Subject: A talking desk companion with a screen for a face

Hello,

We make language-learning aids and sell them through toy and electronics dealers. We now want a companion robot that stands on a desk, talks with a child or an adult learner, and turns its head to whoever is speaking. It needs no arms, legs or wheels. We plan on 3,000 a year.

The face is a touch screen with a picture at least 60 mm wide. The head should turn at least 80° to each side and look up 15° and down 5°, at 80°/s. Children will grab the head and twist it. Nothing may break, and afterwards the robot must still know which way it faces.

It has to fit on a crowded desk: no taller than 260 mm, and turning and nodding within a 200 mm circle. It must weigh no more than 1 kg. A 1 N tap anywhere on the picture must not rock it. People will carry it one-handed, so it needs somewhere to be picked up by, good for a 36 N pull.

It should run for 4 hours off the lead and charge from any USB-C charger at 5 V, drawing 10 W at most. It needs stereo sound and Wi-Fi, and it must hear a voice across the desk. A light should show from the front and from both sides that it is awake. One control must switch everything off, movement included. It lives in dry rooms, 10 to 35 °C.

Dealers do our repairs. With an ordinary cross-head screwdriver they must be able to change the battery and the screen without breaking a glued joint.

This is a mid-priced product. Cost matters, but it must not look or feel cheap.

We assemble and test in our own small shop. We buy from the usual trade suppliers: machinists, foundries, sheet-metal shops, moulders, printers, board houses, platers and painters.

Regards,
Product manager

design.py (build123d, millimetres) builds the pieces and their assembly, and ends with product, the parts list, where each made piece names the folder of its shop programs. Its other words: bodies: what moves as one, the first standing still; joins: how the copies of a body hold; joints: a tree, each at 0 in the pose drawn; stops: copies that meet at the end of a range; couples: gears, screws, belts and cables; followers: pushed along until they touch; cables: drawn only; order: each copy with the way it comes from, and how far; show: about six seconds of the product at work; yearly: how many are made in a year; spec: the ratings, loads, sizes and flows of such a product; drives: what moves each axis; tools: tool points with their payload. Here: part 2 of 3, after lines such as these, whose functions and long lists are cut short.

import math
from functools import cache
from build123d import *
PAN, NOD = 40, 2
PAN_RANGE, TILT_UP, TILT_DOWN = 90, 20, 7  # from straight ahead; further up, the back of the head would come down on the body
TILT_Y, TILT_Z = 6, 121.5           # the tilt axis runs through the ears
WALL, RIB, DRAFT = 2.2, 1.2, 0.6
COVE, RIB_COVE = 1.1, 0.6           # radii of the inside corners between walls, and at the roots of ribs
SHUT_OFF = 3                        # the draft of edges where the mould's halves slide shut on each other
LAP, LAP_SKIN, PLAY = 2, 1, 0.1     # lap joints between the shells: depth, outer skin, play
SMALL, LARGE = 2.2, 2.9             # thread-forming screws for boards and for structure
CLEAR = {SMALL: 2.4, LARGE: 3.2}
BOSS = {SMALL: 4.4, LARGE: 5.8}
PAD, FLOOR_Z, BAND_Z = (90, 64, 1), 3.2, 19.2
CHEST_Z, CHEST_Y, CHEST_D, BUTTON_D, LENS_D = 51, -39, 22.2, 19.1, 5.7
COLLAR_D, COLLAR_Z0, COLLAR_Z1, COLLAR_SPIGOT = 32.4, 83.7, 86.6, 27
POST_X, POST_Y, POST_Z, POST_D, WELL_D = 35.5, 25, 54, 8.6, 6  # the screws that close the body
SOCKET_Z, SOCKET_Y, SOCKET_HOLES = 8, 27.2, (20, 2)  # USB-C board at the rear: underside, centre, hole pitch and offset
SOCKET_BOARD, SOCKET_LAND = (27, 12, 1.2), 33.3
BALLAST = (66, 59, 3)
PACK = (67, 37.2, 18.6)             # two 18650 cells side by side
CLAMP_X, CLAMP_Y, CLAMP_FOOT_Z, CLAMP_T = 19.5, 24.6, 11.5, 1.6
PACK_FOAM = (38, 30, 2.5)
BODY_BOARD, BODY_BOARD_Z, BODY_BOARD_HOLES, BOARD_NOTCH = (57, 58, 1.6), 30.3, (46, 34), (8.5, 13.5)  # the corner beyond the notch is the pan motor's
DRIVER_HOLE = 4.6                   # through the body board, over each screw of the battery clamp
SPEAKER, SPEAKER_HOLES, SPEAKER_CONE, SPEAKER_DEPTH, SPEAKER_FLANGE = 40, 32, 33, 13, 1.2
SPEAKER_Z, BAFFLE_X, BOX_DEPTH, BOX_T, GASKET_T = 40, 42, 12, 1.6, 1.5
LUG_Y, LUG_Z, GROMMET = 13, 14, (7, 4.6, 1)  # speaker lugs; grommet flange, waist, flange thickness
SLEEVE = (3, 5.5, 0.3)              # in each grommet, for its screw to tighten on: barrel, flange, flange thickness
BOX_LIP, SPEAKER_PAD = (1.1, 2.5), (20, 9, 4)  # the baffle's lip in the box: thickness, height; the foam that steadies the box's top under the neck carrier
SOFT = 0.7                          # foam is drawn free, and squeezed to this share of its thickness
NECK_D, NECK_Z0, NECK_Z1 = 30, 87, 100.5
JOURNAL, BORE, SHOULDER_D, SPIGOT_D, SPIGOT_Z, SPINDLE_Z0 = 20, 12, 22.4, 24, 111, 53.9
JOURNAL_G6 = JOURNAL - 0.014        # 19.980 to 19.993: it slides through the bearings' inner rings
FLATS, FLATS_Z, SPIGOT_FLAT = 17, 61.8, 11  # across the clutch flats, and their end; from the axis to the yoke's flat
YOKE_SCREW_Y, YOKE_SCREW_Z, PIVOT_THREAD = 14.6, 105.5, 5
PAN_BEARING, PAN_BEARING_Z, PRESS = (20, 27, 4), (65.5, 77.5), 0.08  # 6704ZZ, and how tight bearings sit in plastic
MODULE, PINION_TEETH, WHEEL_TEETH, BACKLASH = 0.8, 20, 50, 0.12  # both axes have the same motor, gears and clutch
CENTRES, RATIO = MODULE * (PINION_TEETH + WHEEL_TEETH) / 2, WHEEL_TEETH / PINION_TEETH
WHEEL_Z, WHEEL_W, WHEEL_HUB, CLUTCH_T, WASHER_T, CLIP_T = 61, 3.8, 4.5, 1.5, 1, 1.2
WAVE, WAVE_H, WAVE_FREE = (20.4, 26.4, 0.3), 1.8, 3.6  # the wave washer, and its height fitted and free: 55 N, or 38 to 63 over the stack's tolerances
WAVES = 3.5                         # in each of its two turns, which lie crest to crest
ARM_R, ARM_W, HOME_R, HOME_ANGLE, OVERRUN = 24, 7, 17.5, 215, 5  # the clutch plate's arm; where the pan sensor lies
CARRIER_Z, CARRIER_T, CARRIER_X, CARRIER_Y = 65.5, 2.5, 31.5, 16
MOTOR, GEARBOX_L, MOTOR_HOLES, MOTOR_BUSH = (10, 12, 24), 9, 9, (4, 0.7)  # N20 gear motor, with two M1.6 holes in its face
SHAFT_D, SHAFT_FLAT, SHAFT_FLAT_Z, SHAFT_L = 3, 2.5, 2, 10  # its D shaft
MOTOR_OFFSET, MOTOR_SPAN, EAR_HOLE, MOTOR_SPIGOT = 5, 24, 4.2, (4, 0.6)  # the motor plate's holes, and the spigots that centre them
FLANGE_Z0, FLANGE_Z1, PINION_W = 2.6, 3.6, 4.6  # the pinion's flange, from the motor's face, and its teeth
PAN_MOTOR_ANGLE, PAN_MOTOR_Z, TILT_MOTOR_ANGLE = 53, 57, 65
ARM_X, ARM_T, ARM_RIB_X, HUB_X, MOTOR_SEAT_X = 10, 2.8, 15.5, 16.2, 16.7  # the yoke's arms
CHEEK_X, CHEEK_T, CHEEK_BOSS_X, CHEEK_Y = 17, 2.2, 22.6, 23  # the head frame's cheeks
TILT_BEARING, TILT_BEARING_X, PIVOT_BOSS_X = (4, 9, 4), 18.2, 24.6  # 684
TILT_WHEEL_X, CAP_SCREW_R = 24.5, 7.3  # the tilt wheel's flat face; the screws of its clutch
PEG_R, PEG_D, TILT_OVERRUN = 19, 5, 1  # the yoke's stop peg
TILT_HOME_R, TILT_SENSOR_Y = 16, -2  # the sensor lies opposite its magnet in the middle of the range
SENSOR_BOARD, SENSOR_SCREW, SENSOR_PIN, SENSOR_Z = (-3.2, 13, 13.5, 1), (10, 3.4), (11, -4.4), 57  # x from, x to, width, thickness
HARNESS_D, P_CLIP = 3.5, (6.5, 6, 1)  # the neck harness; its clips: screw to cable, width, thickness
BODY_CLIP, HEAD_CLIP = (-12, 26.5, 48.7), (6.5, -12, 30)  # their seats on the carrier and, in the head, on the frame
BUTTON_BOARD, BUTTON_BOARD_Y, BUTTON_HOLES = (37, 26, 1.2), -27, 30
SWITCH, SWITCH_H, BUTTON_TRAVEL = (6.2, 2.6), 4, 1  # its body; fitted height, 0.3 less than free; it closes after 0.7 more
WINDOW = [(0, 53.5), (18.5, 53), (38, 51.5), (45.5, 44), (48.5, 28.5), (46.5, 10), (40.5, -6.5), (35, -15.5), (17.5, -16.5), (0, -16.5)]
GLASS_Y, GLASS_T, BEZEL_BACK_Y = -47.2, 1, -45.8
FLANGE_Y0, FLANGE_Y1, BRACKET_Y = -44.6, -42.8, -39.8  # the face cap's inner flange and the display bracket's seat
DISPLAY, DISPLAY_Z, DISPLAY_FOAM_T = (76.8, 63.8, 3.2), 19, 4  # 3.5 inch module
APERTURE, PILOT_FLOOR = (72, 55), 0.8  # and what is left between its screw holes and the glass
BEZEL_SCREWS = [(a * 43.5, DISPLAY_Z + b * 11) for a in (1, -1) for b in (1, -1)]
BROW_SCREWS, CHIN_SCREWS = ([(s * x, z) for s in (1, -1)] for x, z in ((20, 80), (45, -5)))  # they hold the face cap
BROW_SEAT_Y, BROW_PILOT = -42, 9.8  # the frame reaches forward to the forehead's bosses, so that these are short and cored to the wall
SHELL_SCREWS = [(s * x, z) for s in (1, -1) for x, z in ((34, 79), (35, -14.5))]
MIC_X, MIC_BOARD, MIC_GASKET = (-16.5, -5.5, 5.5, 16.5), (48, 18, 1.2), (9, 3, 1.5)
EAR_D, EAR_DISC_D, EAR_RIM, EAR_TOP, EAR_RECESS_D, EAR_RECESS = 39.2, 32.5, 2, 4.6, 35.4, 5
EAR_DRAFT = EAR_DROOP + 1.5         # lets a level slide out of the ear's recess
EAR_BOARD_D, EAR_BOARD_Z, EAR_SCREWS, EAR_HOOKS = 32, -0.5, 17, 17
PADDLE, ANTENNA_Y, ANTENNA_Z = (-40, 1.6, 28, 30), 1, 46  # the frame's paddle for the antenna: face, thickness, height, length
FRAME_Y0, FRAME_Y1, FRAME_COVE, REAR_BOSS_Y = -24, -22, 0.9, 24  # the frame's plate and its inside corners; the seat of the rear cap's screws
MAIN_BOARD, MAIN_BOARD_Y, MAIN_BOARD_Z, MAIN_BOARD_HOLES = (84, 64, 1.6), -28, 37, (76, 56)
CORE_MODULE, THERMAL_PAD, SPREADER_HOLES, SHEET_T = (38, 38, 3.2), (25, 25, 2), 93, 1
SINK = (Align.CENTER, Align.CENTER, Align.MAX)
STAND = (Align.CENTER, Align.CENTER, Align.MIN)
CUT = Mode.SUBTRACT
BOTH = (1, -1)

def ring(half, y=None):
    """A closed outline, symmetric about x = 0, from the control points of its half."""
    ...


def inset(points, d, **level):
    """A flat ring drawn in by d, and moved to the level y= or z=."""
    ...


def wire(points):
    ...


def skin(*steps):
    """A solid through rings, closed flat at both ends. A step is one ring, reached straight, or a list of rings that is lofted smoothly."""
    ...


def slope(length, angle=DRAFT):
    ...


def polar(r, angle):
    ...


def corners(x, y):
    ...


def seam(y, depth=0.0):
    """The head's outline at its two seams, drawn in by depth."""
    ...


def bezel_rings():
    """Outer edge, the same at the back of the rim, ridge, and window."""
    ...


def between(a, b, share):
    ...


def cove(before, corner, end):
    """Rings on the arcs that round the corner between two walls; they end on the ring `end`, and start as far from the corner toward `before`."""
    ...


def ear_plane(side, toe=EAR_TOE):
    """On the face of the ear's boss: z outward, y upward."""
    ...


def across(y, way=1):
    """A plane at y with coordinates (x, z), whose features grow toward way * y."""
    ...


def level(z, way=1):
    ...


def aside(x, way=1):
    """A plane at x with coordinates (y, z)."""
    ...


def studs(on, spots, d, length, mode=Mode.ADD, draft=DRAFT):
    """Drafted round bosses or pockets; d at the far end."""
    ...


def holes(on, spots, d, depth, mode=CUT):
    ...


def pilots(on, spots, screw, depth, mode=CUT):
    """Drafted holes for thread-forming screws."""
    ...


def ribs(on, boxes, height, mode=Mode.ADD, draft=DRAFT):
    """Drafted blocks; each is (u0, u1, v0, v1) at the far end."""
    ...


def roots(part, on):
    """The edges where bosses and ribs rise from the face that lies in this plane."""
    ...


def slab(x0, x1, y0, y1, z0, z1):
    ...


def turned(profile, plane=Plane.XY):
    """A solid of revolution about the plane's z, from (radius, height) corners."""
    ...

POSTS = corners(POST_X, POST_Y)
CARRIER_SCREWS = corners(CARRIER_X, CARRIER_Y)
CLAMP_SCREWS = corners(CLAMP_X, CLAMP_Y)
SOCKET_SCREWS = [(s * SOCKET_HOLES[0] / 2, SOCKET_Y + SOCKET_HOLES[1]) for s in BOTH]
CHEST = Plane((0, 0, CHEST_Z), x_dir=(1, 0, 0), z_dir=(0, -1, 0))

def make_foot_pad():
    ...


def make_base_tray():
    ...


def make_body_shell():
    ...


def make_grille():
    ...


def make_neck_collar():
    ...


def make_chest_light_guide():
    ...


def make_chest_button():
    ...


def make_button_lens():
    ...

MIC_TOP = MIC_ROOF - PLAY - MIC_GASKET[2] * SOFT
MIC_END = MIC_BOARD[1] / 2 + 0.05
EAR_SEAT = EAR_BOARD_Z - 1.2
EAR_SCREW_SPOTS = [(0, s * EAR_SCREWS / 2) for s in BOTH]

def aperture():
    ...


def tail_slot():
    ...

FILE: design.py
def make_bezel():
    edge, heel, ridge, window = bezel_rings()
    outer, inner = between(ridge, edge, 0.3), between(ridge, window, 0.22)
    crest = [between(between(outer, ridge, k / 4), between(ridge, inner, k / 4), k / 4) for k in range(5)]
    floor = inset(window, -1.6, y=BEZEL_BACK_Y)
    hollow = [Vector(p.X, r.Y + 2.7, p.Z) for p, r in zip(between(ridge, window, 0.05), ridge)]
    groove = cove(floor, hollow, [p + (q - p).normalized() * COVE for p, q in zip(hollow, heel)])  # rounded, behind the ridge
    with BuildPart() as bezel:
        add(skin(floor, groove, heel, edge, crest, window, inset(window, 0.06, y=GLASS_Y)))
        # the glass is glued on the front of a ledge; the display's rim is clamped on its back, between fences
        add(aperture(), mode=CUT)
        add(tail_slot(), mode=CUT)
        x, z = DISPLAY[0] / 2 + 0.2, DISPLAY[1] / 2 + 0.2
        ribs(across(BEZEL_BACK_Y), [box for s in BOTH for box in ((s * x, s * (x + 1), DISPLAY_Z - 7, DISPLAY_Z + 7), (s * 12, s * 22, DISPLAY_Z + z, DISPLAY_Z + z + 1),
                                                                  (s * 12, s * 22, DISPLAY_Z - z - 1, DISPLAY_Z - z))], 1)
        studs(across(BEZEL_BACK_Y), BEZEL_SCREWS, BOSS[SMALL], BRACKET_Y - BEZEL_BACK_Y)
        pilots(across(BRACKET_Y, -1), BEZEL_SCREWS, SMALL, BRACKET_Y - GLASS_Y - PILOT_FLOOR)
    return bezel.part


def make_touch_glass():
    with BuildPart() as glass:
        extrude(Face(wire(inset(ring(WINDOW, GLASS_Y), 0.3, y=GLASS_Y))), GLASS_T, dir=(0, -1, 0))
    return glass.part


# ---------------------------------------------------------------- ears, with z outward from the shell's boss
EAR_HOOK_Z, EAR_HOOK_TIP = -2.95, -4.4  # the catches, and the ends of the hooks, which leave room for the gate's vestige


def make_ear_housing():
    r, spigot = EAR_D / 2, EAR_RECESS_D / 2 - 0.2
    with BuildPart() as housing:
        add(turned([(0, EAR_SEAT), (spigot - slope(EAR_SEAT, EAR_DRAFT), EAR_SEAT), (spigot, 0), (r - 0.15, 0), (r, 0.2), (r - 0.05, EAR_RIM), (spigot + 0.25, EAR_RIM),
                    (spigot + 0.2, 1.1), (EAR_BOARD_D / 2 + 0.2, 1.1), (EAR_BOARD_D / 2 + 0.15, EAR_BOARD_Z), (0, EAR_BOARD_Z)]))
        holes(level(EAR_SEAT), EAR_SCREW_SPOTS, CLEAR[SMALL], 2)
        with Locations((0, 0, EAR_SEAT)):  # windows for the socket and the disc's hooks
            Box(8.6, 7.4, 4, mode=CUT)
            with GridLocations(EAR_HOOKS - 2, 0, 2, 1):
                Box(2.2, 4.6, 4, mode=CUT)
        ribs(level(EAR_SEAT, -1), [(side * (EAR_HOOKS / 2 + 0.12), side * (EAR_HOOKS / 2 + 1.3), -2.3, 2.3) for side in BOTH], EAR_SEAT - EAR_HOOK_Z)  # catches
    return housing.part


def make_ear_light_ring():
    r, disc, spigot = EAR_D / 2 - 0.2, EAR_DISC_D / 2, EAR_RECESS_D / 2 - 0.1
    with BuildPart() as light:
        with BuildSketch(Plane.XZ):
            with BuildLine():
                ThreePointArc((r, EAR_RIM), (r - 1.2, EAR_RIM + 1.7), (disc + 0.05, EAR_TOP))
                Polyline((disc + 0.05, EAR_TOP), (disc + 0.03, EAR_TOP - 1.5), (disc - 1.25, EAR_TOP - 1.5), (disc - 1.2, 1.3), (spigot - 0.03, 1.3), (spigot, EAR_RIM), (r, EAR_RIM))
            make_face()
        revolve(axis=Axis.Z)
    return light.part


def make_ear_disc():
    r, back, hook = EAR_DISC_D / 2 - 0.05, EAR_TOP - 1.5, EAR_HOOKS / 2
    with BuildPart() as disc:
        with BuildSketch(Plane.XZ):
            with BuildLine():
                ThreePointArc((0, EAR_TOP + 0.3), (r / 2, EAR_TOP + 0.22), (r - 0.03, EAR_TOP))
                Polyline((r - 0.03, EAR_TOP), (r, back), (0, back), (0, EAR_TOP + 0.3))
            make_face()
        revolve(axis=Axis.Z)
        for side in BOTH:  # snap hooks; their 45 degree backs let go to a suction cup
            with BuildSketch(Plane.XZ):
                Polygon(*((side * x, z) for x, z in ((hook - 1.1, back + 0.1), (hook - 1.02, EAR_HOOK_TIP), (hook, EAR_HOOK_TIP), (hook + 0.5, EAR_HOOK_Z - 0.5),
                                                     (hook + 0.5, EAR_HOOK_Z - 0.4), (hook, EAR_HOOK_Z + 0.1), (hook, back + 0.1))[::-side]), align=None)
            extrude(amount=2, both=True)
    return disc.part


# ================================================================ inside the body: none of it is seen
BALLAST_TOP = FLOOR_Z + BALLAST[2]
PACK_TOP = BALLAST_TOP + PACK[2]
CLAMP_Z0, CLAMP_Z = BALLAST_TOP + 0.4, PACK_TOP + PACK_FOAM[2] * SOFT  # the clamp seats on its bosses, clear of the ballast
BODY_BOARD_SCREWS = [(BODY_BOARD_HOLES[0] / 2, 0), *corners(BODY_BOARD_HOLES[0] / 2, BODY_BOARD_HOLES[1] / 2)[1:]]
SPEAKER_SCREWS = corners(SPEAKER_HOLES / 2, SPEAKER_HOLES / 2)
SPEAKER_SEAT = BOX_T + GASKET_T * SOFT
BUTTON_SCREWS = [(s * BUTTON_HOLES / 2, 0) for s in BOTH]
SPEAKER_LEAD = (-13, 1)
LUGS = [(s * LUG_Y, LUG_Z - SPEAKER_Z) for s in BOTH]


def board(outline, thickness, drilled=()):
    """A bare circuit board, from its outline and its (x, y, diameter) holes."""
    with BuildPart() as bare:
        extrude(outline, thickness)
        for x, y, d in drilled:
            holes(level(0), [(x, y)], d, thickness)
    return bare.part


def card(width, height, radius=1.5, at=(0, 0)):
    with BuildSketch() as outline:
        with Locations(at):
            RectangleRounded(width, height, radius)
    return outline.sketch


def screwed(spots):
    return [(x, y, CLEAR[SMALL]) for x, y in spots]


def make_ballast():
    w, d, t = BALLAST
    with BuildPart() as plate:
        with BuildSketch() as outline:
            Rectangle(w, d)
            with Locations(*corners(w / 2, d / 2)):  # clear of the screw wells
                Rectangle(6, 20, mode=CUT)
            with Locations((0, d / 2)):  # clear of the socket board's bosses
                Rectangle(26, 7, mode=CUT)
            with Locations(*corners(CLAMP_X, CLAMP_Y + 5)):
                SlotCenterToCenter(10, BOSS[LARGE] + 0.5, 90, mode=CUT)
            fillet([v for v in outline.vertices() if abs(abs(v.Y) - CLAMP_Y) > 0.1], 1.2)
        extrude(amount=t)
    return plate.part


def make_battery_pack():
    length, width, d = PACK
    with BuildPart() as pack:
        with BuildSketch(Plane.YZ):
            with Locations((0, d / 2)):
                with GridLocations(width - d, 0, 2, 1):
                    Circle(d / 2)
                Rectangle(width - d, d - 3)
        extrude(amount=length / 2, both=True)
    return pack.part


def make_battery_foam():
    with BuildPart() as foam:
        extrude(card(*PACK_FOAM[:2], 3), PACK_FOAM[2])
    return foam.part


def clamp_arch(wall=0.0):
    """The tunnel over the pack, or what lies `wall` outside it. Its open ends lean, for the core to shut on the cavity."""
    def leaning(half, top, angle):
        foot = half + slope(top - CLAMP_Z0, angle)
        return (-foot, CLAMP_Z0), (foot, CLAMP_Z0), (half, top), (-half, top)

    with BuildPart() as arch:
        with BuildSketch(Plane.YZ) as section:
            Polygon(*leaning(PACK[1] / 2 + 0.15 + wall, CLAMP_Z + wall, 1), align=None)
            fillet(section.vertices().group_by(Axis.Y)[-1], CLAMP_T / 2 + wall)
        extrude(amount=PACK[0] / 2, both=True)
        with BuildSketch(Plane.XZ):
            Polygon(*leaning(BODY_BOARD_HOLES[0] / 2 + 2.5, BODY_BOARD_Z, SHUT_OFF), align=None)
        extrude(amount=PACK[1], both=True, mode=Mode.INTERSECT)
    return arch.part


def make_battery_clamp():
    with BuildPart() as clamp:
        add(clamp_arch(CLAMP_T))
        studs(level(CLAMP_Z0), CLAMP_SCREWS, 9, CLAMP_FOOT_Z + CLAMP_T - CLAMP_Z0, draft=1)
        add(clamp_arch(), mode=CUT)
        studs(level(CLAMP_Z0), CLAMP_SCREWS, BOSS[LARGE] + 0.3, CLAMP_FOOT_Z - CLAMP_Z0, CUT)
        holes(level(CLAMP_FOOT_Z), CLAMP_SCREWS, CLEAR[LARGE], 2)
        studs(level(CLAMP_Z), BODY_BOARD_SCREWS, BOSS[SMALL], BODY_BOARD_Z - CLAMP_Z)
        studs(level(CLAMP_Z, -1), BODY_BOARD_SCREWS, BOSS[SMALL] + 0.2, 2.65)
        pilots(level(BODY_BOARD_Z, -1), BODY_BOARD_SCREWS, SMALL, 5.45)  # blind, to keep the points off the cells
    return clamp.part


def make_body_board():
    with BuildSketch() as outline:
        Rectangle(*BODY_BOARD[:2])
        with Locations(BOARD_NOTCH):
            Rectangle(30, 30, align=Align.MIN, mode=CUT)
        fillet(outline.vertices(), 3)
    return board(outline.sketch, BODY_BOARD[2], [*screwed(BODY_BOARD_SCREWS), *((x, y, DRIVER_HOLE) for x, y in CLAMP_SCREWS[1:])])


def make_socket_board():
    return board(card(*SOCKET_BOARD[:2]), SOCKET_BOARD[2], screwed((x, y - SOCKET_Y) for x, y in SOCKET_SCREWS))


def make_button_board():
    return board(card(*BUTTON_BOARD[:2], 2), BUTTON_BOARD[2], screwed(BUTTON_SCREWS))


def make_sensor_board():
    x0, x1, width, t = SENSOR_BOARD
    return board(card(x1 - x0, width, 1, ((x0 + x1) / 2, 0)), t, [*screwed([SENSOR_SCREW]), (*SENSOR_PIN, 1.7)])


def make_switch_body():
    with BuildPart() as body:
        Box(SWITCH[0], SWITCH[0], SWITCH[1], align=STAND)
        holes(level(SWITCH_H - 2 - BUTTON_TRAVEL), [(0, 0)], 3.1, 2)
    return body.part


def make_switch_plunger():
    with BuildPart() as plunger:
        holes(level(SWITCH_H, -1), [(0, 0)], 3, 2, Mode.ADD)
    return plunger.part


# ---------------------------------------------------------------- speaker boxes, with z outward from the back of the baffle
def make_speaker():
    r = SPEAKER_CONE / 2
    with BuildPart() as speaker:
        extrude(card(SPEAKER, SPEAKER, 4), SPEAKER_FLANGE)
        add(turned([(0, 0), (r, 0), (r, -1.5), (11, -6), (10.5, -6), (10.5, SPEAKER_FLANGE - SPEAKER_DEPTH), (0, SPEAKER_FLANGE - SPEAKER_DEPTH)]))
        add(turned([(0, 2), (r, 2), (r, 0.4), (r - 1.5, 1), (r - 3, 0.2), (6, -3), (4, -1.8), (0, -1.2)]), mode=CUT)
        holes(level(0), SPEAKER_SCREWS, CLEAR[SMALL], 2)
    return speaker.part


def make_speaker_gasket():
    with BuildPart() as gasket:
        with BuildSketch():
            Circle(SPEAKER / 2)
            Circle(SPEAKER_CONE / 2 + 0.4, mode=CUT)
        extrude(amount=GASKET_T)
    return gasket.part


def make_speaker_baffle():
    with BuildPart() as baffle:
        with BuildSketch():
            RectangleRounded(SPEAKER + 0.4, SPEAKER + 0.4, 4.2)
            with Locations(*((x, y + 3) for x, y in LUGS)):
                RectangleRounded(9, 12, 1.5)
            with Locations(*((x, y - 3) for x, y in LUGS)):
                SlotCenterToCenter(6, GROMMET[1], 90, mode=CUT)
            Circle(SPEAKER_CONE / 2 + 0.4, mode=CUT)
        extrude(amount=BOX_T)
        studs(level(BOX_T), SPEAKER_SCREWS, BOSS[SMALL], SPEAKER_SEAT - BOX_T)
        studs(level(0, -1), SPEAKER_SCREWS, BOSS[SMALL], 4.3)
        out, end = SPEAKER / 2 - BOX_T - PLAY - slope(BOX_LIP[1], 1), SPEAKER_HOLES / 2 - 1  # the lip that locates the box, and is cemented in it
        ribs(level(0, -1), [box for s in BOTH for box in ((-end, end, s * (out - BOX_LIP[0]), s * out), (s * (out - BOX_LIP[0]), s * out, -end, end))], BOX_LIP[1], draft=1)
        pilots(level(SPEAKER_SEAT, -1), SPEAKER_SCREWS, SMALL, 5.9)  # blind, so that the box stays sealed
    return baffle.part


def speaker_cup(depth):
    """The box, `depth` under its outside; stepped at the back to clear the battery, and rounded to an even wall."""
    half, step, back = SPEAKER / 2 - depth, BAFFLE_X - PACK[0] / 2 - 0.6 - depth, BOX_DEPTH - depth
    riser, outside, inside = PACK_TOP + 0.5 - SPEAKER_Z + depth, 1.5 * BOX_T - depth, BOX_T / 2 + depth
    with BuildPart() as cup:
        extrude(card(2 * half, 2 * half, 4 - depth), -BOX_DEPTH - 1, taper=1)
        with BuildSketch(Plane.YZ) as profile:
            Polygon((25, 1), (-25, 1), (-25, -step), (riser, -step), (riser + slope(back - step, 1), -back), (25, -back), align=None)
            for z, radius in ((-step, inside), (-back, outside)):
                fillet(profile.vertices().sort_by_distance((riser, z))[0], radius)
        extrude(amount=SPEAKER, both=True, mode=Mode.INTERSECT)
        fillet(cup.faces().sort_by(Axis.Z)[0].edges().sort_by(Axis.Y)[-1], outside)
    return cup.part


def make_speaker_box():
    with BuildPart() as box:
        add(speaker_cup(0))
        add(speaker_cup(BOX_T), mode=CUT)
        holes(level(-BOX_DEPTH), [SPEAKER_LEAD], 2, 3)  # the lead is glued in here
    return box.part


def make_speaker_pad():
    with BuildPart() as pad:
        extrude(card(*SPEAKER_PAD[:2], 1), SPEAKER_PAD[2])
    return pad.part


def make_grommet():
    flange, waist, t = GROMMET
    with BuildPart() as grommet:
        add(turned([(SLEEVE[0] / 2, -t), (flange / 2, -t), (flange / 2, 0), (waist / 2, 0), (waist / 2, BOX_T), (flange / 2, BOX_T), (flange / 2, BOX_T + t), (SLEEVE[0] / 2, BOX_T + t)]))
    return grommet.part


def make_grommet_sleeve():  # its flange squeezes the grommet by its own thickness
    (barrel_d, flange, t), top = SLEEVE, BOX_T + GROMMET[2]
    with BuildPart() as sleeve:
        add(turned([(0, -GROMMET[2]), (barrel_d / 2, -GROMMET[2]), (barrel_d / 2, top - t), (flange / 2, top - t), (flange / 2, top), (0, top)]))
        holes(level(top, -1), [(0, 0)], CLEAR[SMALL], 4)
    return sleeve.part


# ================================================================ pan joint
PAN_MOTOR = Rot(0, 0, PAN_MOTOR_ANGLE) * Pos(CENTRES, 0, PAN_MOTOR_Z)
PAN_SENSOR = Rot(0, 0, HOME_ANGLE) * Pos(HOME_R, 0, SENSOR_Z) * Rot(180, 0, 0)
MOTOR_EARS = [(-MOTOR_OFFSET, s * MOTOR_SPAN / 2) for s in BOTH]
MOTOR_SCREWS = [(0, s * MOTOR_HOLES / 2) for s in BOTH]
TOWER_TOP = PAN_BEARING_Z[1] + PAN_BEARING[2]
CLUTCH_Z = WHEEL_Z - CLUTCH_T
CLIP_Z = CLUTCH_Z - WAVE_H - WASHER_T - CLIP_T
GROOVE_D, GROOVE_W = 19, 1.3        # DIN 471 for a 20 mm shaft
STOP_R, STOP_L, LEG_DEPTH = (21.2, 24.8), 6, 5.8


def plan(place, spots):
    """Where spots of a placed part lie, seen from above."""
    return [tuple((place * Pos(*spot)).position)[:2] for spot in spots]


def leg_pilots(mode=CUT):
    pilots(across(BUTTON_BOARD_Y), [(x, CHEST_Z) for x, _ in BUTTON_SCREWS], SMALL, LEG_DEPTH + 0.6, mode)

def make_neck_carrier(bored=True):
    top, seat = CARRIER_Z + CARRIER_T, (PAN_BEARING[1] - PRESS) / 2
    motor, motor_seat, post, clip_seat = plan(PAN_MOTOR, MOTOR_EARS), PAN_MOTOR_Z + SHEET_T, BODY_CLIP[:2], BODY_CLIP[2]
    with BuildPart() as carrier:
        with BuildSketch(Plane.XY.offset(CARRIER_Z)) as outline:
            x, y, leg = CARRIER_X + 4, CARRIER_Y + 4, BUTTON_HOLES / 2 + 3
            half = [(leg, BUTTON_BOARD_Y), (leg + 8, -y - 1), (x, -y), (BAFFLE_X - 0.5, -11), (BAFFLE_X - 0.5, 11), (x, y), (20, 27.5), (12, 30)]  # its ends lie over the speaker pads
            Polygon(*half, *((-a, b) for a, b in half[::-1]), align=None)
            fillet([v for v in outline.vertices() if v.Y > BUTTON_BOARD_Y + 1], 3)
        extrude(amount=CARRIER_T)
        studs(level(top), [(0, 0)], 2 * seat + 4, TOWER_TOP - top)
        fillet(roots(carrier.part, level(top)), COVE)
        with BuildPart():  # gussets
            for angle in range(0, 360, 45):
                ribs((Plane.XY.offset(top).rotated((0, 0, angle)), 1), [(seat + 1, 26.5, -0.7, 0.7)], 10)
            add(turned([(0, top), (26, top), (26, top + 0.8), (seat + 1, top + 9), (0, top + 9)]), mode=Mode.INTERSECT)
        fillet(carrier.edges(Select.NEW), RIB_COVE)
        ribs(level(CARRIER_Z, -1), [(s * (BAFFLE_X - a), s * (BAFFLE_X - a - 1.6), -8, 8) for s in BOTH for a in (2.4, 7.4)],  # they press into the speaker pads
             CARRIER_Z - SPEAKER_Z - SPEAKER / 2 - SPEAKER_PAD[2] * SOFT)
        studs(level(CARRIER_Z, -1), motor, BOSS[LARGE], CARRIER_Z - motor_seat)
        studs(level(motor_seat, -1), motor, *MOTOR_SPIGOT)
        holes(level(CARRIER_Z), plan(PAN_MOTOR, [(0, 0)]), SHAFT_D + 1, CARRIER_T)
        studs(level(CARRIER_Z, -1), [post], BOSS[SMALL], CARRIER_Z - clip_seat)  # for the harness's clip, cored from both ends
        pilots(level(clip_seat), [post], SMALL, 7)
        studs(level(top, -1), [post], 2, top - clip_seat - 8.6, CUT)
        for s in BOTH:  # stops for the clutch plate's arm
            ribs((Plane.XY.offset(CARRIER_Z).rotated((0, 0, HOME_ANGLE + s * (PAN_RANGE + OVERRUN))), -1), [(*STOP_R, s * ARM_W / 2, s * (ARM_W / 2 + STOP_L))], CARRIER_Z - CLUTCH_Z + 0.5)
        studs(level(CARRIER_Z, -1), plan(PAN_SENSOR, [SENSOR_SCREW]), BOSS[SMALL], CARRIER_Z - SENSOR_Z)
        studs(level(CARRIER_Z, -1), plan(PAN_SENSOR, [SENSOR_PIN]), 3, CARRIER_Z - SENSOR_Z)
        studs(level(SENSOR_Z, -1), plan(PAN_SENSOR, [SENSOR_PIN]), 1.5, 1.5)
        # legs for the button board
        ribs(level(CARRIER_Z, -1), [(s * BUTTON_HOLES / 2 - 1.9, s * BUTTON_HOLES / 2 + 1.9, BUTTON_BOARD_Y - 1, BUTTON_BOARD_Y + LEG_DEPTH - 0.3) for s in BOTH], CARRIER_Z - CHEST_Z + 3)
        add(slab(-30, 30, BUTTON_BOARD_Y, -40, 30, 80), mode=CUT)
        fillet(roots(carrier.part, level(CARRIER_Z, -1)), RIB_COVE)
        leg_pilots()
        lower, upper = PAN_BEARING_Z[0] + PAN_BEARING[2], PAN_BEARING_Z[1]
        mouth, floor = (seat, seat) if bored else (seat - 0.25, seat - 0.3)  # the seats are moulded small, and bored
        add(turned([(0, CARRIER_Z), (seat + 0.3, CARRIER_Z), (mouth, CARRIER_Z + 0.3 + seat - mouth), (floor, lower), (seat - 0.9, lower), (seat - 1, upper), (floor, upper),
                    (mouth, TOWER_TOP - 0.3 - seat + mouth), (seat + 0.3, TOWER_TOP), (0, TOWER_TOP)]), mode=CUT)
        holes(level(CARRIER_Z), CARRIER_SCREWS, CLEAR[LARGE], 3)
        pilots(level(motor_seat - MOTOR_SPIGOT[1]), motor, LARGE, CARRIER_Z - motor_seat + MOTOR_SPIGOT[1])
        pilots(level(SENSOR_Z), plan(PAN_SENSOR, [SENSOR_SCREW]), SMALL, CARRIER_Z - SENSOR_Z)
    return carrier.part


def make_bearing_rings(size, race):
    """Inner and outer ring; race is the inner ring's outside diameter."""
    bore, outside, width = size
    with BuildPart() as inner:
        add(turned([(bore / 2, 0.2), (bore / 2 + 0.2, 0), (race / 2, 0), (race / 2, width), (bore / 2 + 0.2, width), (bore / 2, width - 0.2)]))
    with BuildPart() as outer:
        shield, r = race / 2 + 0.05, outside / 2
        add(turned([(shield, 0.3), (r - 0.8, 0.3), (r - 0.8, 0), (r, 0), (r, width), (r - 0.8, width), (r - 0.8, width - 0.3), (shield, width - 0.3)]))
    return inner.part, outer.part


SPINDLE_PROFILE = [  # (radius, z), from the lower end up the outside
    (JOURNAL_G6 / 2 - 0.5, SPINDLE_Z0), (JOURNAL_G6 / 2, SPINDLE_Z0 + 0.5), (JOURNAL_G6 / 2, CLIP_Z), (GROOVE_D / 2, CLIP_Z), (GROOVE_D / 2, CLIP_Z + GROOVE_W),
    (JOURNAL_G6 / 2, CLIP_Z + GROOVE_W), (JOURNAL_G6 / 2, TOWER_TOP), (SHOULDER_D / 2, TOWER_TOP), (SHOULDER_D / 2, NECK_Z0), (NECK_D / 2 - 0.3, NECK_Z0), (NECK_D / 2, NECK_Z0 + 0.3),
    (NECK_D / 2, NECK_Z1 - 0.3), (NECK_D / 2 - 0.3, NECK_Z1), (SPIGOT_D / 2, NECK_Z1), (SPIGOT_D / 2, SPIGOT_Z - 0.8), (SPIGOT_D / 2 - 0.8, SPIGOT_Z)]
BORE_CHAMFER = 0.8


def make_neck_spindle():  # only the 30 mm neck is seen
    r, c = BORE / 2, BORE_CHAMFER
    with BuildPart() as spindle:
        add(turned([*SPINDLE_PROFILE, (r + c, SPIGOT_Z), (r, SPIGOT_Z - c), (r, SPINDLE_Z0 + c), (r + c, SPINDLE_Z0)]))
        for side in BOTH:
            add(slab(side * FLATS / 2, side * 12, -12, 12, SPINDLE_Z0, FLATS_Z), mode=CUT)
            holes(across(side * SPIGOT_D / 2, -side), [(0, YOKE_SCREW_Z)], 3, (SPIGOT_D - BORE) / 2 + 1)
        add(slab(SPIGOT_FLAT, 14, -12, 12, NECK_Z1, SPIGOT_Z), mode=CUT)
    return spindle.part


SPACER_L, SPACER_BORE, SPACER_CHAMFER = PAN_BEARING_Z[1] - PAN_BEARING_Z[0] - PAN_BEARING[2], JOURNAL + 0.1, 0.3


def make_bearing_spacer():
    with BuildPart() as spacer:
        add(turned([(SPACER_BORE / 2, 0), (SHOULDER_D / 2, 0), (SHOULDER_D / 2, SPACER_L), (SPACER_BORE / 2 + SPACER_CHAMFER, SPACER_L),
                    (SPACER_BORE / 2, SPACER_L - SPACER_CHAMFER)]))
    return spacer.part


def tooth_edges(count, numbers):
    """Involute teeth, 20 degrees, each with the gap that follows it; tooth 0 points along +x."""
    pitch = MODULE * count / 2
    base, root, tip, step = pitch * math.cos(math.radians(20)), pitch - 1.25 * MODULE, pitch + MODULE, 360 / count
    involute = lambda r: math.degrees(math.sqrt(max(r * r / base / base - 1, 0)) - math.acos(min(base / r, 1)))
    half = lambda r: step / 4 - math.degrees(BACKLASH / 2 / pitch) + involute(pitch) - involute(r)
    start, edges = max(base, root), []
    for a in (k * step for k in numbers):
        at = lambda r, side: polar(r, a + side * half(r))
        edges += [Edge.make_three_point_arc(at(start, s), at(start + 0.55 * (tip - start), s), at(tip, s)) for s in BOTH]
        edges += [Edge.make_line(at(root, s), at(start, s)) for s in BOTH if start > root]
        edges += [Edge.make_three_point_arc(at(tip, -1), polar(tip, a), at(tip, 1)),
                  Edge.make_three_point_arc(at(root, 1), polar(root, a + step / 2), polar(root, a + step - half(root)))]
    return edges


def gear_face(count):
    return Face(Wire(tooth_edges(count, range(count))))


def flatted(d, flats):
    with BuildSketch() as section:
        Circle(d / 2)
        Rectangle(flats, d + 1, mode=Mode.INTERSECT)
    return section.sketch


def make_pan_wheel():  # it serves the tilt too
    bore, hub, rim = JOURNAL / 2 + 0.1, SHOULDER_D / 2 + 0.1, MODULE * WHEEL_TEETH / 2 - 3
    with BuildPart() as wheel:
        extrude(gear_face(WHEEL_TEETH), WHEEL_W, dir=(0, 0, 1))
        add(turned([(0, 2), (rim - 0.4, 2), (rim - 0.1, 2.3), (rim, WHEEL_W), (0, WHEEL_W)]), mode=CUT)
        add(turned([(0, 2), (hub + 0.8, 2), (hub + 0.5, WHEEL_W), (hub - 0.1, WHEEL_HUB), (0, WHEEL_HUB)]))
        add(turned([(0, 0), (bore, 0), (bore, WHEEL_HUB - 0.3), (bore + 0.3, WHEEL_HUB), (0, WHEEL_HUB)]), mode=CUT)
    return wheel.part


def d_section(grow=0.0):
    """The section of the N20's shaft."""
    with BuildSketch() as section:
        Circle(SHAFT_D / 2 + grow)
        with Locations((SHAFT_FLAT - SHAFT_D / 2 + grow, 0)):
            Rectangle(2, 5, align=(Align.MIN, Align.CENTER), mode=CUT)
    return section.sketch


def make_pinion():  # its flange lies behind the mating teeth, so that it can't creep off its shaft
    top = FLANGE_Z1 + PINION_W
    with BuildPart() as pinion:
        extrude(Pos(0, 0, FLANGE_Z1) * gear_face(PINION_TEETH), PINION_W, dir=(0, 0, 1))
        studs(level(FLANGE_Z0), [(0, 0)], MODULE * (PINION_TEETH + 2) + 0.6, FLANGE_Z1 - FLANGE_Z0)
        add(turned([(3.6, FLANGE_Z1 + 0.5), (5.2, FLANGE_Z1 + 0.5), (5.3, top), (3.5, top)]), mode=CUT)
        extrude(Pos(0, 0, FLANGE_Z0) * d_section(-0.04), top - FLANGE_Z0, mode=CUT)
        extrude(Pos(0, 0, FLANGE_Z0) * d_section(0.2), 0.4, taper=30, mode=CUT)  # lead-in
    return pinion.part


PAN_MAGNET, TILT_MAGNET = (28, 34, 1.5), (5, 3)  # a ring, magnetised across its diameter; a disc
CAP_SCREWS = [(0, s * CAP_SCREW_R) for s in BOTH]


def keyed_hole():
    return flatted(JOURNAL + 0.3, FLATS + 0.25)


def make_clutch_plate():
    with BuildPart() as plate:
        with BuildSketch() as outline:
            Circle(PAN_MAGNET[1] / 2)
            Rectangle(ARM_R, ARM_W, rotation=HOME_ANGLE, align=(Align.MIN, Align.CENTER))
            fillet([v for v in outline.vertices() if abs(v.Y) > 1], 1)
            add(keyed_hole(), mode=CUT)
        extrude(amount=CLUTCH_T)
    return plate.part


def make_clutch_washer():  # the wave washer's seat: on the pan's circlip, and on the tilt wheel
    with BuildPart() as washer:
        with BuildSketch():
            Circle(WAVE[1] / 2)
            add(keyed_hole(), mode=CUT)
        extrude(amount=WASHER_T)
    return washer.part


def make_clutch_cap():
    with BuildPart() as cap:
        with BuildSketch():
            Circle(WAVE[1] / 2)
            with Locations(*CAP_SCREWS):
                Circle(CLEAR[SMALL] / 2, mode=CUT)
        extrude(amount=CLUTCH_T)
    return cap.part


def make_wave_washer():  # about its middle plane, drawn 0.25 into each of the faces that it presses
    inside, outside, t = WAVE
    seat, crest, steps = (WAVE_H + 0.5 - t) / 2, t / 2 + 0.02, 6
    lower = [-crest if k % 2 else -seat for k in range(int(2 * WAVES))]
    peaks = [*lower, *(-z for z in lower)]  # the strip's height at each half wave
    heights = [a + (b - a) * math.sin(math.radians(90 * k / steps)) ** 2 for a, b in zip(peaks, peaks[1:]) for k in range(steps)] + peaks[-1:]
    wave = lambda r, lift: Edge.make_spline([Vector(*polar(r, 180 / WAVES * k / steps), z + lift) for k, z in enumerate(heights)], parameters=list(range(len(heights))))
    edges = [wave(d / 2, z / 2) for d, z in ((inside, -t), (outside, -t), (outside, t), (inside, t))]
    ends = [Face(Wire.make_polygon([edge @ end for edge in edges])) for end in (0, 1)]
    with BuildPart() as washer:
        add(Solid(Shell([*ends, *(Face.make_surface_from_curves(a, b) for a, b in zip(edges, [*edges[1:], edges[0]]))])))
    return washer.part


def make_circlip():
    with BuildPart() as clip:
        with BuildSketch():
            with Locations((0, -0.5)):
                Circle(11.7)
            with Locations((2.8, 11.1), (-2.8, 11.1)):
                Circle(2)
                Circle(1, mode=CUT)
            Circle(GROOVE_D / 2, mode=CUT)
            Rectangle(1.8, 15, align=(Align.CENTER, Align.MIN), mode=CUT)
        extrude(amount=CLIP_T)
    return clip.part


def make_cable_bush():
    r = BORE / 2
    with BuildPart() as bush:
        add(turned([(r - 0.4, -0.8), (r + 1.5, -0.8), (r + 1.5, 0), (r - 0.04, 0), (r - 0.04, 5.5), (r - 0.3, 6), (r - 0.9, 6), (r - 0.9, -0.3)]))
    return bush.part


def make_magnet(size):
    with BuildPart() as magnet:
        Cylinder(size[0] / 2, size[1], align=STAND)
        chamfer(magnet.edges().filter_by(GeomType.CIRCLE), 0.15)
    return magnet.part


def make_ring_magnet():
    inside, outside, t = PAN_MAGNET
    with BuildPart() as magnet:
        add(turned([(inside / 2, 0), (outside / 2, 0), (outside / 2, t), (inside / 2, t)]))
    return magnet.part


def make_motor():  # N20, from the face of its gearbox
    thick, wide, length = MOTOR
    with BuildPart() as motor:
        Box(thick, wide, GEARBOX_L, align=SINK)
        extrude(flatted(wide, thick), -length)
        with Locations((0, 0, -length)):
            with GridLocations(0, MOTOR_HOLES, 1, 2):  # terminals
                Box(1.5, 0.3, 1.5, align=SINK)
        holes(level(0), [(0, 0)], *MOTOR_BUSH, Mode.ADD)
        holes(level(-4), [(0, 0)], SHAFT_D + 0.06, 6)
        holes(level(0, -1), MOTOR_SCREWS, 1.6, 3)
    return motor.part


def make_motor_shaft():
    with BuildPart() as shaft:
        holes(level(-4), [(0, 0)], SHAFT_D, SHAFT_FLAT_Z + 4, Mode.ADD)
        extrude(Plane.XY.offset(SHAFT_FLAT_Z) * d_section(), SHAFT_L - SHAFT_FLAT_Z)
    return shaft.part


def make_motor_plate():
    with BuildPart() as plate:
        with BuildSketch() as outline:
            half = [(MOTOR[0] / 2, MOTOR[1] / 2 + 1), (1.5 - MOTOR_OFFSET, MOTOR_SPAN / 2 + 3.8), (-MOTOR_OFFSET - 3.7, MOTOR_SPAN / 2 + 3.8),
                    (-MOTOR_OFFSET - 3.7, MOTOR_SPAN / 2 - 3), (-MOTOR[0] / 2 - 1, MOTOR[1] / 2 - 1)]
            Polygon(*half, *((x, -y) for x, y in half[::-1]), align=None)
            fillet(outline.vertices(), 2.5)
            Circle(MOTOR_BUSH[0] / 2 + 0.05, mode=CUT)
            for spots, d in ((MOTOR_SCREWS, 1.8), (MOTOR_EARS, EAR_HOLE)):
                with Locations(*spots):
                    Circle(d / 2, mode=CUT)
        extrude(amount=SHEET_T)
    return plate.part


CLIP_EYE = (P_CLIP[0], 0, HARNESS_D / 2 + P_CLIP[2])  # where the cable passes, along y


def make_harness_clip():  # a P-clip, as closed on its cable
    (reach, width, t), eye = P_CLIP, CLIP_EYE[2]
    with BuildPart() as clip:
        with BuildSketch(Plane.XZ):
            with Locations((-3, 0)):
                Rectangle(reach + 3, 2 * t, align=Align.MIN)
            with Locations((reach, eye)):
                Circle(eye)
                Circle(HARNESS_D / 2, mode=CUT)
        extrude(amount=width / 2, both=True)
        holes(level(0), [(0, 0)], CLEAR[SMALL], 2 * t)
    return clip.part


# ================================================================ tilt joint
def up_the_arm(along, beside=0.0):
    """(y, z) of a spot on the yoke's motor arm, from the tilt axis."""
    c, s = polar(1, TILT_MOTOR_ANGLE)
    return TILT_Y + along * s + beside * c, TILT_Z + along * c - beside * s


LEAN = Vector(0, *polar(1, 90 - TILT_MOTOR_ANGLE))
TILT_MOTOR = Plane((MOTOR_SEAT_X, *up_the_arm(CENTRES)), x_dir=LEAN, z_dir=(1, 0, 0)).location
TILT_MOTOR_SCREWS = [up_the_arm(CENTRES + along, beside) for along, beside in MOTOR_EARS]
TILT_WHEEL = Plane((TILT_WHEEL_X, 0, 0), x_dir=LEAN, z_dir=(-1, 0, 0)).location
TILT_CLUTCH = Plane.YZ.offset(TILT_WHEEL_X).location
CAP_X = TILT_WHEEL_X + WASHER_T + WAVE_H
TILT_SENSOR = Plane((-CHEEK_BOSS_X, TILT_SENSOR_Y, TILT_HOME_R), x_dir=(0, -1, 0), z_dir=(-1, 0, 0)).location
YOKE_TOP, PIVOT_BOSS_D = SPIGOT_Z + 2.4, 13
MAIN_BOARD_SCREWS = corners(MAIN_BOARD_HOLES[0] / 2, MAIN_BOARD_HOLES[1] / 2)
MODULE_TOP = MAIN_BOARD[2] + CORE_MODULE[2]
SPREADER_SEAT = MODULE_TOP + THERMAL_PAD[2] * SOFT  # the spreader bows, and keeps the pad pressed
SPREADER_SCREWS = [(s * SPREADER_HOLES / 2, 0) for s in BOTH]


def yoke_arm(side):
    """The outline of the motor arm (1) or of the one with magnet and stop peg, in the plane YZ."""
    foot = [(-9, YOKE_TOP - 1), (14.5, YOKE_TOP - 1)]
    end, wide = CENTRES - 0.5, MOTOR_SPAN / 2 + 4.4
    with BuildSketch() as arm:
        if side > 0:
            Polygon(*foot, *(up_the_arm(a, b) for a, b in ((19.5, wide), (end, wide), (end, -wide), (18, -wide))), (TILT_Y - 8, TILT_Z + 8), align=None)
        else:
            Polygon(*foot, *((TILT_Y + y, TILT_Z + z) for y, z in ((PEG_R + 4, -4), (PEG_R + 4, 4), (4, TILT_HOME_R + 5), (-5, TILT_HOME_R + 5))), align=None)
        fillet([v for v in arm.vertices() if v.Y > YOKE_TOP], 3)
    return arm.sketch


def make_yoke():
    r, bore, depth = NECK_D / 2, SPIGOT_D / 2 + 0.08, ARM_RIB_X - ARM_X
    with BuildPart() as yoke:
        for side in BOTH:
            outline, on = yoke_arm(side).face(), aside(side * ARM_X, side)
            extrude(on[0] * outline, depth, dir=(side, 0, 0), taper=1)
            pocket = Face(outline.outer_wire().offset_2d(-1.9))
            extrude(aside(side * (ARM_X + ARM_T))[0] * pocket, depth - ARM_T, dir=(side, 0, 0), mode=CUT)
            studs(on, [(TILT_Y, TILT_Z)], 8, HUB_X - ARM_X)
            holes(aside(side * HUB_X, -side), [(TILT_Y, TILT_Z)], 4, 4)  # for an M3 heat-set insert
            holes(on, [(TILT_Y, TILT_Z)], 3.2, 3)
        studs(aside(ARM_X), TILT_MOTOR_SCREWS, BOSS[LARGE], MOTOR_SEAT_X - ARM_X)
        studs(aside(MOTOR_SEAT_X), TILT_MOTOR_SCREWS, *MOTOR_SPIGOT)
        ribs((Plane(TILT_MOTOR), -1), [(-MOTOR[0] / 2 - 0.6, 10, -MOTOR[1] / 2 - 0.6, MOTOR[1] / 2 + 0.6)], MOTOR_SEAT_X - ARM_X + 1, CUT)  # passes the motor
        studs(aside(-ARM_X, -1), [(TILT_Y + PEG_R, TILT_Z)], PEG_D - 0.05, CHEEK_X + CHEEK_T - ARM_X)
        studs(aside(-CHEEK_X - CHEEK_T), [(TILT_Y + PEG_R, TILT_Z)], 1.8, CHEEK_X + CHEEK_T - ARM_X - 2, CUT)
        pilots(aside(MOTOR_SEAT_X + MOTOR_SPIGOT[1], -1), TILT_MOTOR_SCREWS, LARGE, MOTOR_SEAT_X + MOTOR_SPIGOT[1] - ARM_X)
        studs(aside(-ARM_X, -1), [(TILT_Y, TILT_Z + TILT_HOME_R)], TILT_MAGNET[0] + 2.6, HUB_X - ARM_X)
        holes(aside(-HUB_X), [(TILT_Y, TILT_Z + TILT_HOME_R)], TILT_MAGNET[0] + 0.2, TILT_MAGNET[1])
        ribs(level(200, -1), [(-ARM_X, ARM_X, -60, 60)], 200 - YOKE_TOP, CUT)
        extrude(Plane.XY.offset(SPIGOT_Z) * card(2 * ARM_RIB_X, 2 * r + 0.6, 3), YOKE_TOP - SPIGOT_Z)
        studs(level(SPIGOT_Z, -1), [(0, 0)], 2 * r, SPIGOT_Z - NECK_Z1)
        for side in BOTH:
            holes(across(side * YOKE_SCREW_Y, side), [(0, YOKE_SCREW_Z)], 6.2, 1)
        with BuildPart(mode=CUT):  # the socket, with the flat that clocks it
            add(turned([(0, NECK_Z1), (bore + 0.6, NECK_Z1), (bore + 0.1, NECK_Z1 + 0.5), (bore, SPIGOT_Z), (0, SPIGOT_Z)]))
            ribs(level(SPIGOT_Z, -1), [(SPIGOT_FLAT + 0.16, 20, -9, 9)], SPIGOT_Z - NECK_Z1, CUT)
        holes(across(-r - 1), [(0, YOKE_SCREW_Z)], 3.4, 2 * r + 2)
        holes(level(SPIGOT_Z), [(0, 0)], BORE - 1, 3)  # keeps the harness off the spindle's edge
    return yoke.part


def make_insert():
    with BuildPart() as insert:
        add(turned([(1.5, 0), (2, 0), (2, -4), (1.5, -4)]))
    return insert.part


PIVOT_L = TILT_BEARING_X + TILT_BEARING[2] - HUB_X


def make_pivot_screw():  # 4 mm shoulder, M3 thread
    tip = PIVOT_L + PIVOT_THREAD
    with BuildPart() as screw:
        add(turned([(0, 3), (3.2, 3), (3.5, 2.7), (3.5, 0), (1.99, 0), (1.99, -PIVOT_L), (1.5, -PIVOT_L), (1.5, 0.4 - tip), (1.15, -tip), (0, -tip)]))
        with BuildSketch(Plane.XY.offset(3)):
            RegularPolygon(1, 6, major_radius=False)
        extrude(amount=-2, mode=CUT)
    return screw.part


def side_view(place, spot):
    return tuple((place * Pos(*spot)).position)[1:]


def cheek_outline(side):
    """In the plane YZ. The cheek without the wheel ends in a fork, whose flanks stop the yoke's peg."""
    def flank(angle, way):
        return [Vector(polar(r, angle)) + Vector(polar(PEG_D / 2, angle + way * 90)) for r in (PEG_R - 4, PEG_R + 3.5)]

    lower, upper = flank(-TILT_DOWN - TILT_OVERRUN, -1), flank(TILT_UP + TILT_OVERRUN, 1)
    end = [(13.5, -6), (13.5, 6), (-8, 28)] if side > 0 else [(lower[1].X, -11), *lower[::-1], *upper, (upper[1].X - 2, 16.5), (-8, 32)]
    with BuildSketch() as cheek:
        Polygon((FRAME_Y1, -17), (4, -13.5), *end, (FRAME_Y1 + 2.2, 46), (FRAME_Y1 + 1.2, 68), (FRAME_Y1, 70), align=None)
        fillet([v for v in cheek.vertices() if v.X > -10], 1.2)
    return cheek.sketch


def cheek_holes(side, bored, mode=CUT):
    """The bearing's seat with its lead-in, and the holes for the clutch cap or the sensor."""
    seat, inner = (TILT_BEARING[1] - PRESS) / 2, CHEEK_X - 1
    mouth = TILT_BEARING_X + TILT_BEARING[2]
    wall = [(seat, TILT_BEARING_X)] if bored else [(seat - 0.3, TILT_BEARING_X), (seat - 0.25, mouth - 0.3)]  # moulded small, and bored
    add(turned([(0, inner), (seat - 0.8, inner), (seat - 0.8, TILT_BEARING_X), *wall, (seat, mouth), (seat + 0.3, PIVOT_BOSS_X), (seat + 0.35, CAP_X + 1), (0, CAP_X + 1)],
               Plane((0, 0, 0), z_dir=(side, 0, 0))), mode=mode)
    if side > 0:  # four more holes core the journal
        pilots(aside(CAP_X, -1), [*CAP_SCREWS, *(polar(CAP_SCREW_R, a) for a in (45, 135, 225, 315))], SMALL, CAP_X - CHEEK_X - CHEEK_T, mode)
    else:
        pilots(aside(-CHEEK_BOSS_X), [side_view(TILT_SENSOR, SENSOR_SCREW)], SMALL, CHEEK_BOSS_X - inner, mode)


def make_head_frame(bored=True):
    on_board = lambda spots: [(x, y + MAIN_BOARD_Z) for x, y in spots]
    outer, rim = CHEEK_X + CHEEK_T, 5
    with BuildPart() as frame:
        lip = seam(FRAME_Y0 - rim, 5.8)
        add(skin(seam(FRAME_Y1, 4.3), seam(FRAME_Y0 - rim, 4.45), lip, cove(lip, seam(FRAME_Y0, 5.9), seam(FRAME_Y0, 5.9 + FRAME_COVE))))
        with BuildPart():  # the cheeks
            for side in BOTH:
                extrude(aside(side * (CHEEK_X - 0.35))[0] * cheek_outline(side), CHEEK_T + 0.7, dir=(side, 0, 0))
            ribs(across(CHEEK_Y, -1), [(0.35 - CHEEK_X, CHEEK_X - 0.35, -40, 90)], CHEEK_Y - FRAME_Y1, CUT)
            ribs(across(FRAME_Y1), [(0.25 - outer, outer - 0.25, -40, 90)], CHEEK_Y - FRAME_Y1, Mode.INTERSECT)
        ribs(across(FRAME_Y1), [(-0.8, 0.8, MIC_TOP - 4, MIC_TOP - 0.2)], -FRAME_Y1 - MIC_END)  # keeps the microphone board in its rails
        studs(across(FRAME_Y1), [HEAD_CLIP[::2]], BOSS[SMALL], HEAD_CLIP[1] - FRAME_Y1)  # the seat of the harness's clip
        x, t, height, length = PADDLE
        ribs(across(FRAME_Y1), [(x, x + t, ANTENNA_Z - height / 2, ANTENNA_Z + height / 2)], length)  # the antenna's paddle
        fillet(roots(frame.part, across(FRAME_Y1)), FRAME_COVE)
        # in front: bosses for the main board and its spreader, wells for the brow's screws, and ribs
        studs(across(FRAME_Y0, -1), on_board(MAIN_BOARD_SCREWS), BOSS[SMALL], FRAME_Y0 - MAIN_BOARD_Y)
        studs(across(FRAME_Y0, -1), on_board(SPREADER_SCREWS), BOSS[SMALL], FRAME_Y0 - MAIN_BOARD_Y + SPREADER_SEAT)
        studs(across(FRAME_Y0, -1), BROW_SCREWS, WELL_D + 2.8, FRAME_Y0 - BROW_SEAT_Y)
        fillet(roots(frame.part, across(FRAME_Y0, -1)).filter_by(GeomType.CIRCLE), RIB_COVE)
        ribs(across(FRAME_Y0 + 1, -1), [(-x, x, z - RIB / 2, z + RIB / 2) for x, z in ((53.7, 2.5), (48.9, 71))], 3.5)
        ribs(across(FRAME_Y0 + 1, -1), [(s * CHEEK_X, s * (CHEEK_X + RIB), -21, 71) for s in BOTH], 3.4)
        with BuildSketch(across(FRAME_Y1 + 1)[0]):  # windows for the yoke and the cables
            with Locations((0, -24)):
                RectangleRounded(2 * CHEEK_X - 1.6, 46, 4)
            with Locations((0, 16)):
                RectangleRounded(26, 16, 4)
            with Locations((0, 52)):
                RectangleRounded(26, 28, 4)
            with Locations((0, 76.5)):
                RectangleRounded(24, 7, 2)
            with GridLocations(56, 0, 2, 1):
                with Locations((0, 37)):
                    RectangleRounded(11, 56, 3)
                with Locations((0, -4)):
                    RectangleRounded(12, 8, 3)
        extrude(amount=rim + 4, taper=-1, mode=CUT)
        # the tilt wheel's journal: a friction face for its hub, and flats for the clutch washer
        face = TILT_WHEEL_X - WHEEL_HUB
        studs(aside(outer - 0.4), [(0, 0)], 25, face - outer + 0.4)
        studs(aside(face), [(0, 0)], JOURNAL - 0.1, CAP_X - face)
        ribs(aside(CAP_X, -1), [(s * FLATS / 2, s * 12, -12, 12) for s in BOTH], CAP_X - TILT_WHEEL_X + 0.3, CUT)
        studs(aside(0.2 - outer, -1), [(0, 0)], PIVOT_BOSS_D - 0.05, PIVOT_BOSS_X - outer + 0.2)
        studs(aside(0.2 - outer, -1), [side_view(TILT_SENSOR, SENSOR_SCREW)], BOSS[SMALL], CHEEK_BOSS_X - outer + 0.2)
        for side in BOTH:
            cheek_holes(side, bored)
        pin = side_view(TILT_SENSOR, SENSOR_PIN)
        studs(aside(0.2 - outer, -1), [pin], 3, CHEEK_BOSS_X - outer + 0.2)
        studs(aside(-CHEEK_BOSS_X, -1), [pin], 1.5, 1.5)
        pilots(across(MAIN_BOARD_Y), on_board(MAIN_BOARD_SCREWS), SMALL, FRAME_Y1 - MAIN_BOARD_Y)
        pilots(across(MAIN_BOARD_Y - SPREADER_SEAT), on_board(SPREADER_SCREWS), SMALL, 10)
        holes(across(FRAME_Y1, -1), [*SHELL_SCREWS, *CHIN_SCREWS], CLEAR[LARGE], 2)
        studs(across(FRAME_Y1, -1), BROW_SCREWS, WELL_D, FRAME_Y1 - BROW_SEAT_Y - 2, CUT)
        holes(across(BROW_SEAT_Y), BROW_SCREWS, CLEAR[LARGE], 2)
        pilots(across(HEAD_CLIP[1], -1), [HEAD_CLIP[::2]], SMALL, HEAD_CLIP[1] - FRAME_Y1)
    return frame.part


# ================================================================ inside the head
def make_main_board():
    return board(card(*MAIN_BOARD[:2], 3), MAIN_BOARD[2], screwed(MAIN_BOARD_SCREWS))


def make_core_module():
    w, h, t = CORE_MODULE
    with BuildPart() as module:
        Box(w, h, 1, align=STAND)
        Box(w - 4, h - 4, t, align=STAND)  # its shield can
    return module.part


def make_thermal_pad():
    with BuildPart() as pad:
        extrude(card(*THERMAL_PAD[:2], 2), THERMAL_PAD[2])
    return pad.part


def make_heat_spreader():
    with BuildPart() as spreader:
        with BuildSketch() as outline:
            Rectangle(56, 40)
            Rectangle(SPREADER_HOLES + 7, 16)
            fillet(outline.vertices(), 3)
            with Locations(*SPREADER_SCREWS):
                Circle(CLEAR[SMALL] / 2, mode=CUT)
        extrude(amount=SHEET_T)
    return spreader.part


def make_display():
    with BuildPart() as display:
        extrude(card(*DISPLAY[:2], 0.5), DISPLAY[2])
    return display.part


def make_display_foam():  # it presses on the display's rim only, opposite the bezel's ledge
    with BuildPart() as foam:
        extrude(card(DISPLAY[0] - 1, DISPLAY[1] - 1, 1) - card(DISPLAY[0] - 9, DISPLAY[1] - 9, 2), DISPLAY_FOAM_T)
    return foam.part


def make_display_bracket():
    spots = [(x, z - DISPLAY_Z) for x, z in BEZEL_SCREWS]
    with BuildPart() as bracket:
        with BuildSketch() as outline:
            Rectangle(*DISPLAY[:2])
            Rectangle(2 * spots[0][0] + 8, 2 * spots[0][1] + 10)
            fillet(outline.vertices(), 1.5)
            with GridLocations(27, 0, 2, 1):
                RectangleRounded(21, 34, 4, mode=CUT)
            with Locations(*((x + math.copysign(0.6, x), z) for x, z in spots)):  # slots, for the bezel's greater expansion
                SlotCenterToCenter(1.2, CLEAR[SMALL], mode=CUT)
        extrude(amount=SHEET_T)
    return bracket.part


def make_microphone_board():
    return board(card(*MIC_BOARD[:2], 1), MIC_BOARD[2], [(x, 0, 0.5) for x in MIC_X])


def make_microphone_gasket():
    outside, inside, t = MIC_GASKET
    with BuildPart() as gasket:
        add(turned([(inside / 2, 0), (outside / 2, 0), (outside / 2, t), (inside / 2, t)]))
    return gasket.part


EAR_BOARD_T = 0.8


def make_ear_board():
    with BuildSketch() as outline:
        Circle(EAR_BOARD_D / 2)
        with GridLocations(EAR_HOOKS - 1, 0, 2, 1):
            RectangleRounded(2.8, 5.2, 0.6, mode=CUT)
    return board(outline.sketch, EAR_BOARD_T, screwed(EAR_SCREW_SPOTS))


def make_antenna():
    with BuildPart() as antenna:
        extrude(card(24, 12, 1), 0.3)
    return antenna.part


def make_screw(d, length):
    """A pan head screw with a cross recess: M3 or M1.6, or thread-forming."""
    head, high, point, tip = {3: (5.6, 2.4, 0.36, 1.15), 1.6: (3.2, 1.3, 0.2, 0.6)}.get(d, (1.9 * d, 0.83 * d, 0.8 * d, 0.1 * d))
    with BuildPart() as screw:
        add(turned([(0, high), (0.33 * head, high), (head / 2, 0.58 * high), (head / 2, 0), (d / 2, 0), (d / 2, point - length), (tip, -length), (0, -length)]))
        with Locations((0, 0, high)):
            for angle in (0, 90):
                Box(0.5 * head, 0.13 * head, 0.55 * high, rotation=(0, 0, angle), align=SINK, mode=CUT)
    return screw.part


# ================================================================ where everything stands
def facing(y, z=0):
    """Looking at the viewer: x to the right, y upward."""
    return across(y)[0].location * Pos(0, z)


def spread(place, spots, z=0):
    return [place * Pos(x, y, z) for x, y in spots]


def driven(place, on, spots):
    """Screws whose heads stand on a plane, on the side that its features grow to."""
    plane, way = on
    return [place * plane.location * Pos(*spot) * (Location() if way > 0 else FLIP) for spot in spots]


BODY, FLIP = Location(), Rot(180, 0, 0)
NECK = Rot(0, 0, PAN)
HEAD = NECK * Pos(0, TILT_Y, TILT_Z) * Rot(-NOD, 0, 0)
EARS = [HEAD * ear_plane(side).location for side in BOTH]
PIVOTS = [HEAD * Plane((0, 0, 0), x_dir=(0, 1, 0), z_dir=(side, 0, 0)).location for side in BOTH]
SPEAKERS = [Rot(0, 0, turn) * Plane.YZ.offset(BAFFLE_X).location * Pos(0, SPEAKER_Z) for turn in (0, 180)]
MOTORS = [PAN_MOTOR, NECK * TILT_MOTOR]
SENSORS = [PAN_SENSOR, HEAD * TILT_SENSOR]
ON_BODY_BOARD, ON_SOCKET_BOARD = Pos(0, 0, BODY_BOARD_Z), Pos(0, SOCKET_Y, SOCKET_Z)
ON_BUTTON_BOARD, ON_MAIN_BOARD = facing(BUTTON_BOARD_Y, CHEST_Z), HEAD * facing(MAIN_BOARD_Y, MAIN_BOARD_Z)
ON_MIC_BOARD = HEAD * Pos(0, 0, MIC_TOP) * FLIP

ON_ANTENNA = HEAD * Pos(PADDLE[0] - slope(FRAME_Y1 + PADDLE[3] - ANTENNA_Y), ANTENNA_Y, ANTENNA_Z) * Rot(0, 0, -DRAFT) * Rot(0, -90, 0)
PAD_DEPTH = SPEAKER_PAD[1] / 2 + 0.5
ON_SPEAKER_BOX = Pos(0, SPEAKER / 2 - slope(PAD_DEPTH, 1), -PAD_DEPTH) * Rot(-91, 0, 0)
CLIPS = [Plane(BODY_CLIP, x_dir=(0, -1, 0), z_dir=(0, 0, -1)).location, HEAD * Plane(HEAD_CLIP, x_dir=(-1, 0, 0), z_dir=(0, 1, 0)).location]
MESHED = [Rot(0, 0, 180 / PINION_TEETH + turned_by) for turned_by in (0, NOD * RATIO)]

if __name__ == "__main__":
    small, long = make_screw(SMALL, 6.5), make_screw(SMALL, 9.5)
    stubby, large, longest, machine_screw = make_screw(LARGE, 6.5), make_screw(LARGE, 9.5), make_screw(LARGE, 13), make_screw(3, 8)
    pan_inner, pan_outer = make_bearing_rings(PAN_BEARING, SHOULDER_D)
    tilt_inner, tilt_outer = make_bearing_rings(TILT_BEARING, 5.6)
    grille, speaker, gasket, baffle, box, grommet = make_grille(), make_speaker(), make_speaker_gasket(), make_speaker_baffle(), make_speaker_box(), make_grommet()
    sleeve, speaker_pad, clip, tiny = make_grommet_sleeve(), make_speaker_pad(), make_harness_clip(), make_screw(1.6, 3)
    wheel, washer, wave, motor_plate = make_pan_wheel(), make_clutch_washer(), make_wave_washer(), make_motor_plate()
    motor, shaft, pinion, sensor, insert, pivot = make_motor(), make_motor_shaft(), make_pinion(), make_sensor_board(), make_insert(), make_pivot_screw()
    housing, light_ring, disc, ear_board, seal = make_ear_housing(), make_ear_light_ring(), make_ear_disc(), make_ear_board(), make_microphone_gasket()
    assembly = Compound(children=[
        make_body_shell(),  # Body shell-1
        make_base_tray(),  # Base tray-1
        make_foot_pad(),  # Foot pad-1
        *[Rot(0, 0, turn) * grille for turn in (0, 180)],  # Grille
        *[place * large for place in driven(BODY, level(POST_Z - 2, -1), POSTS)],  # Body screw
        Pos(0, 0, COLLAR_Z0) * make_neck_collar(),  # Neck collar-1
        CHEST.location * make_chest_light_guide(),  # Chest light guide-1
        CHEST.location * make_chest_button(),  # Chest button-1
        CHEST.location * make_button_lens(),  # Button lens-1
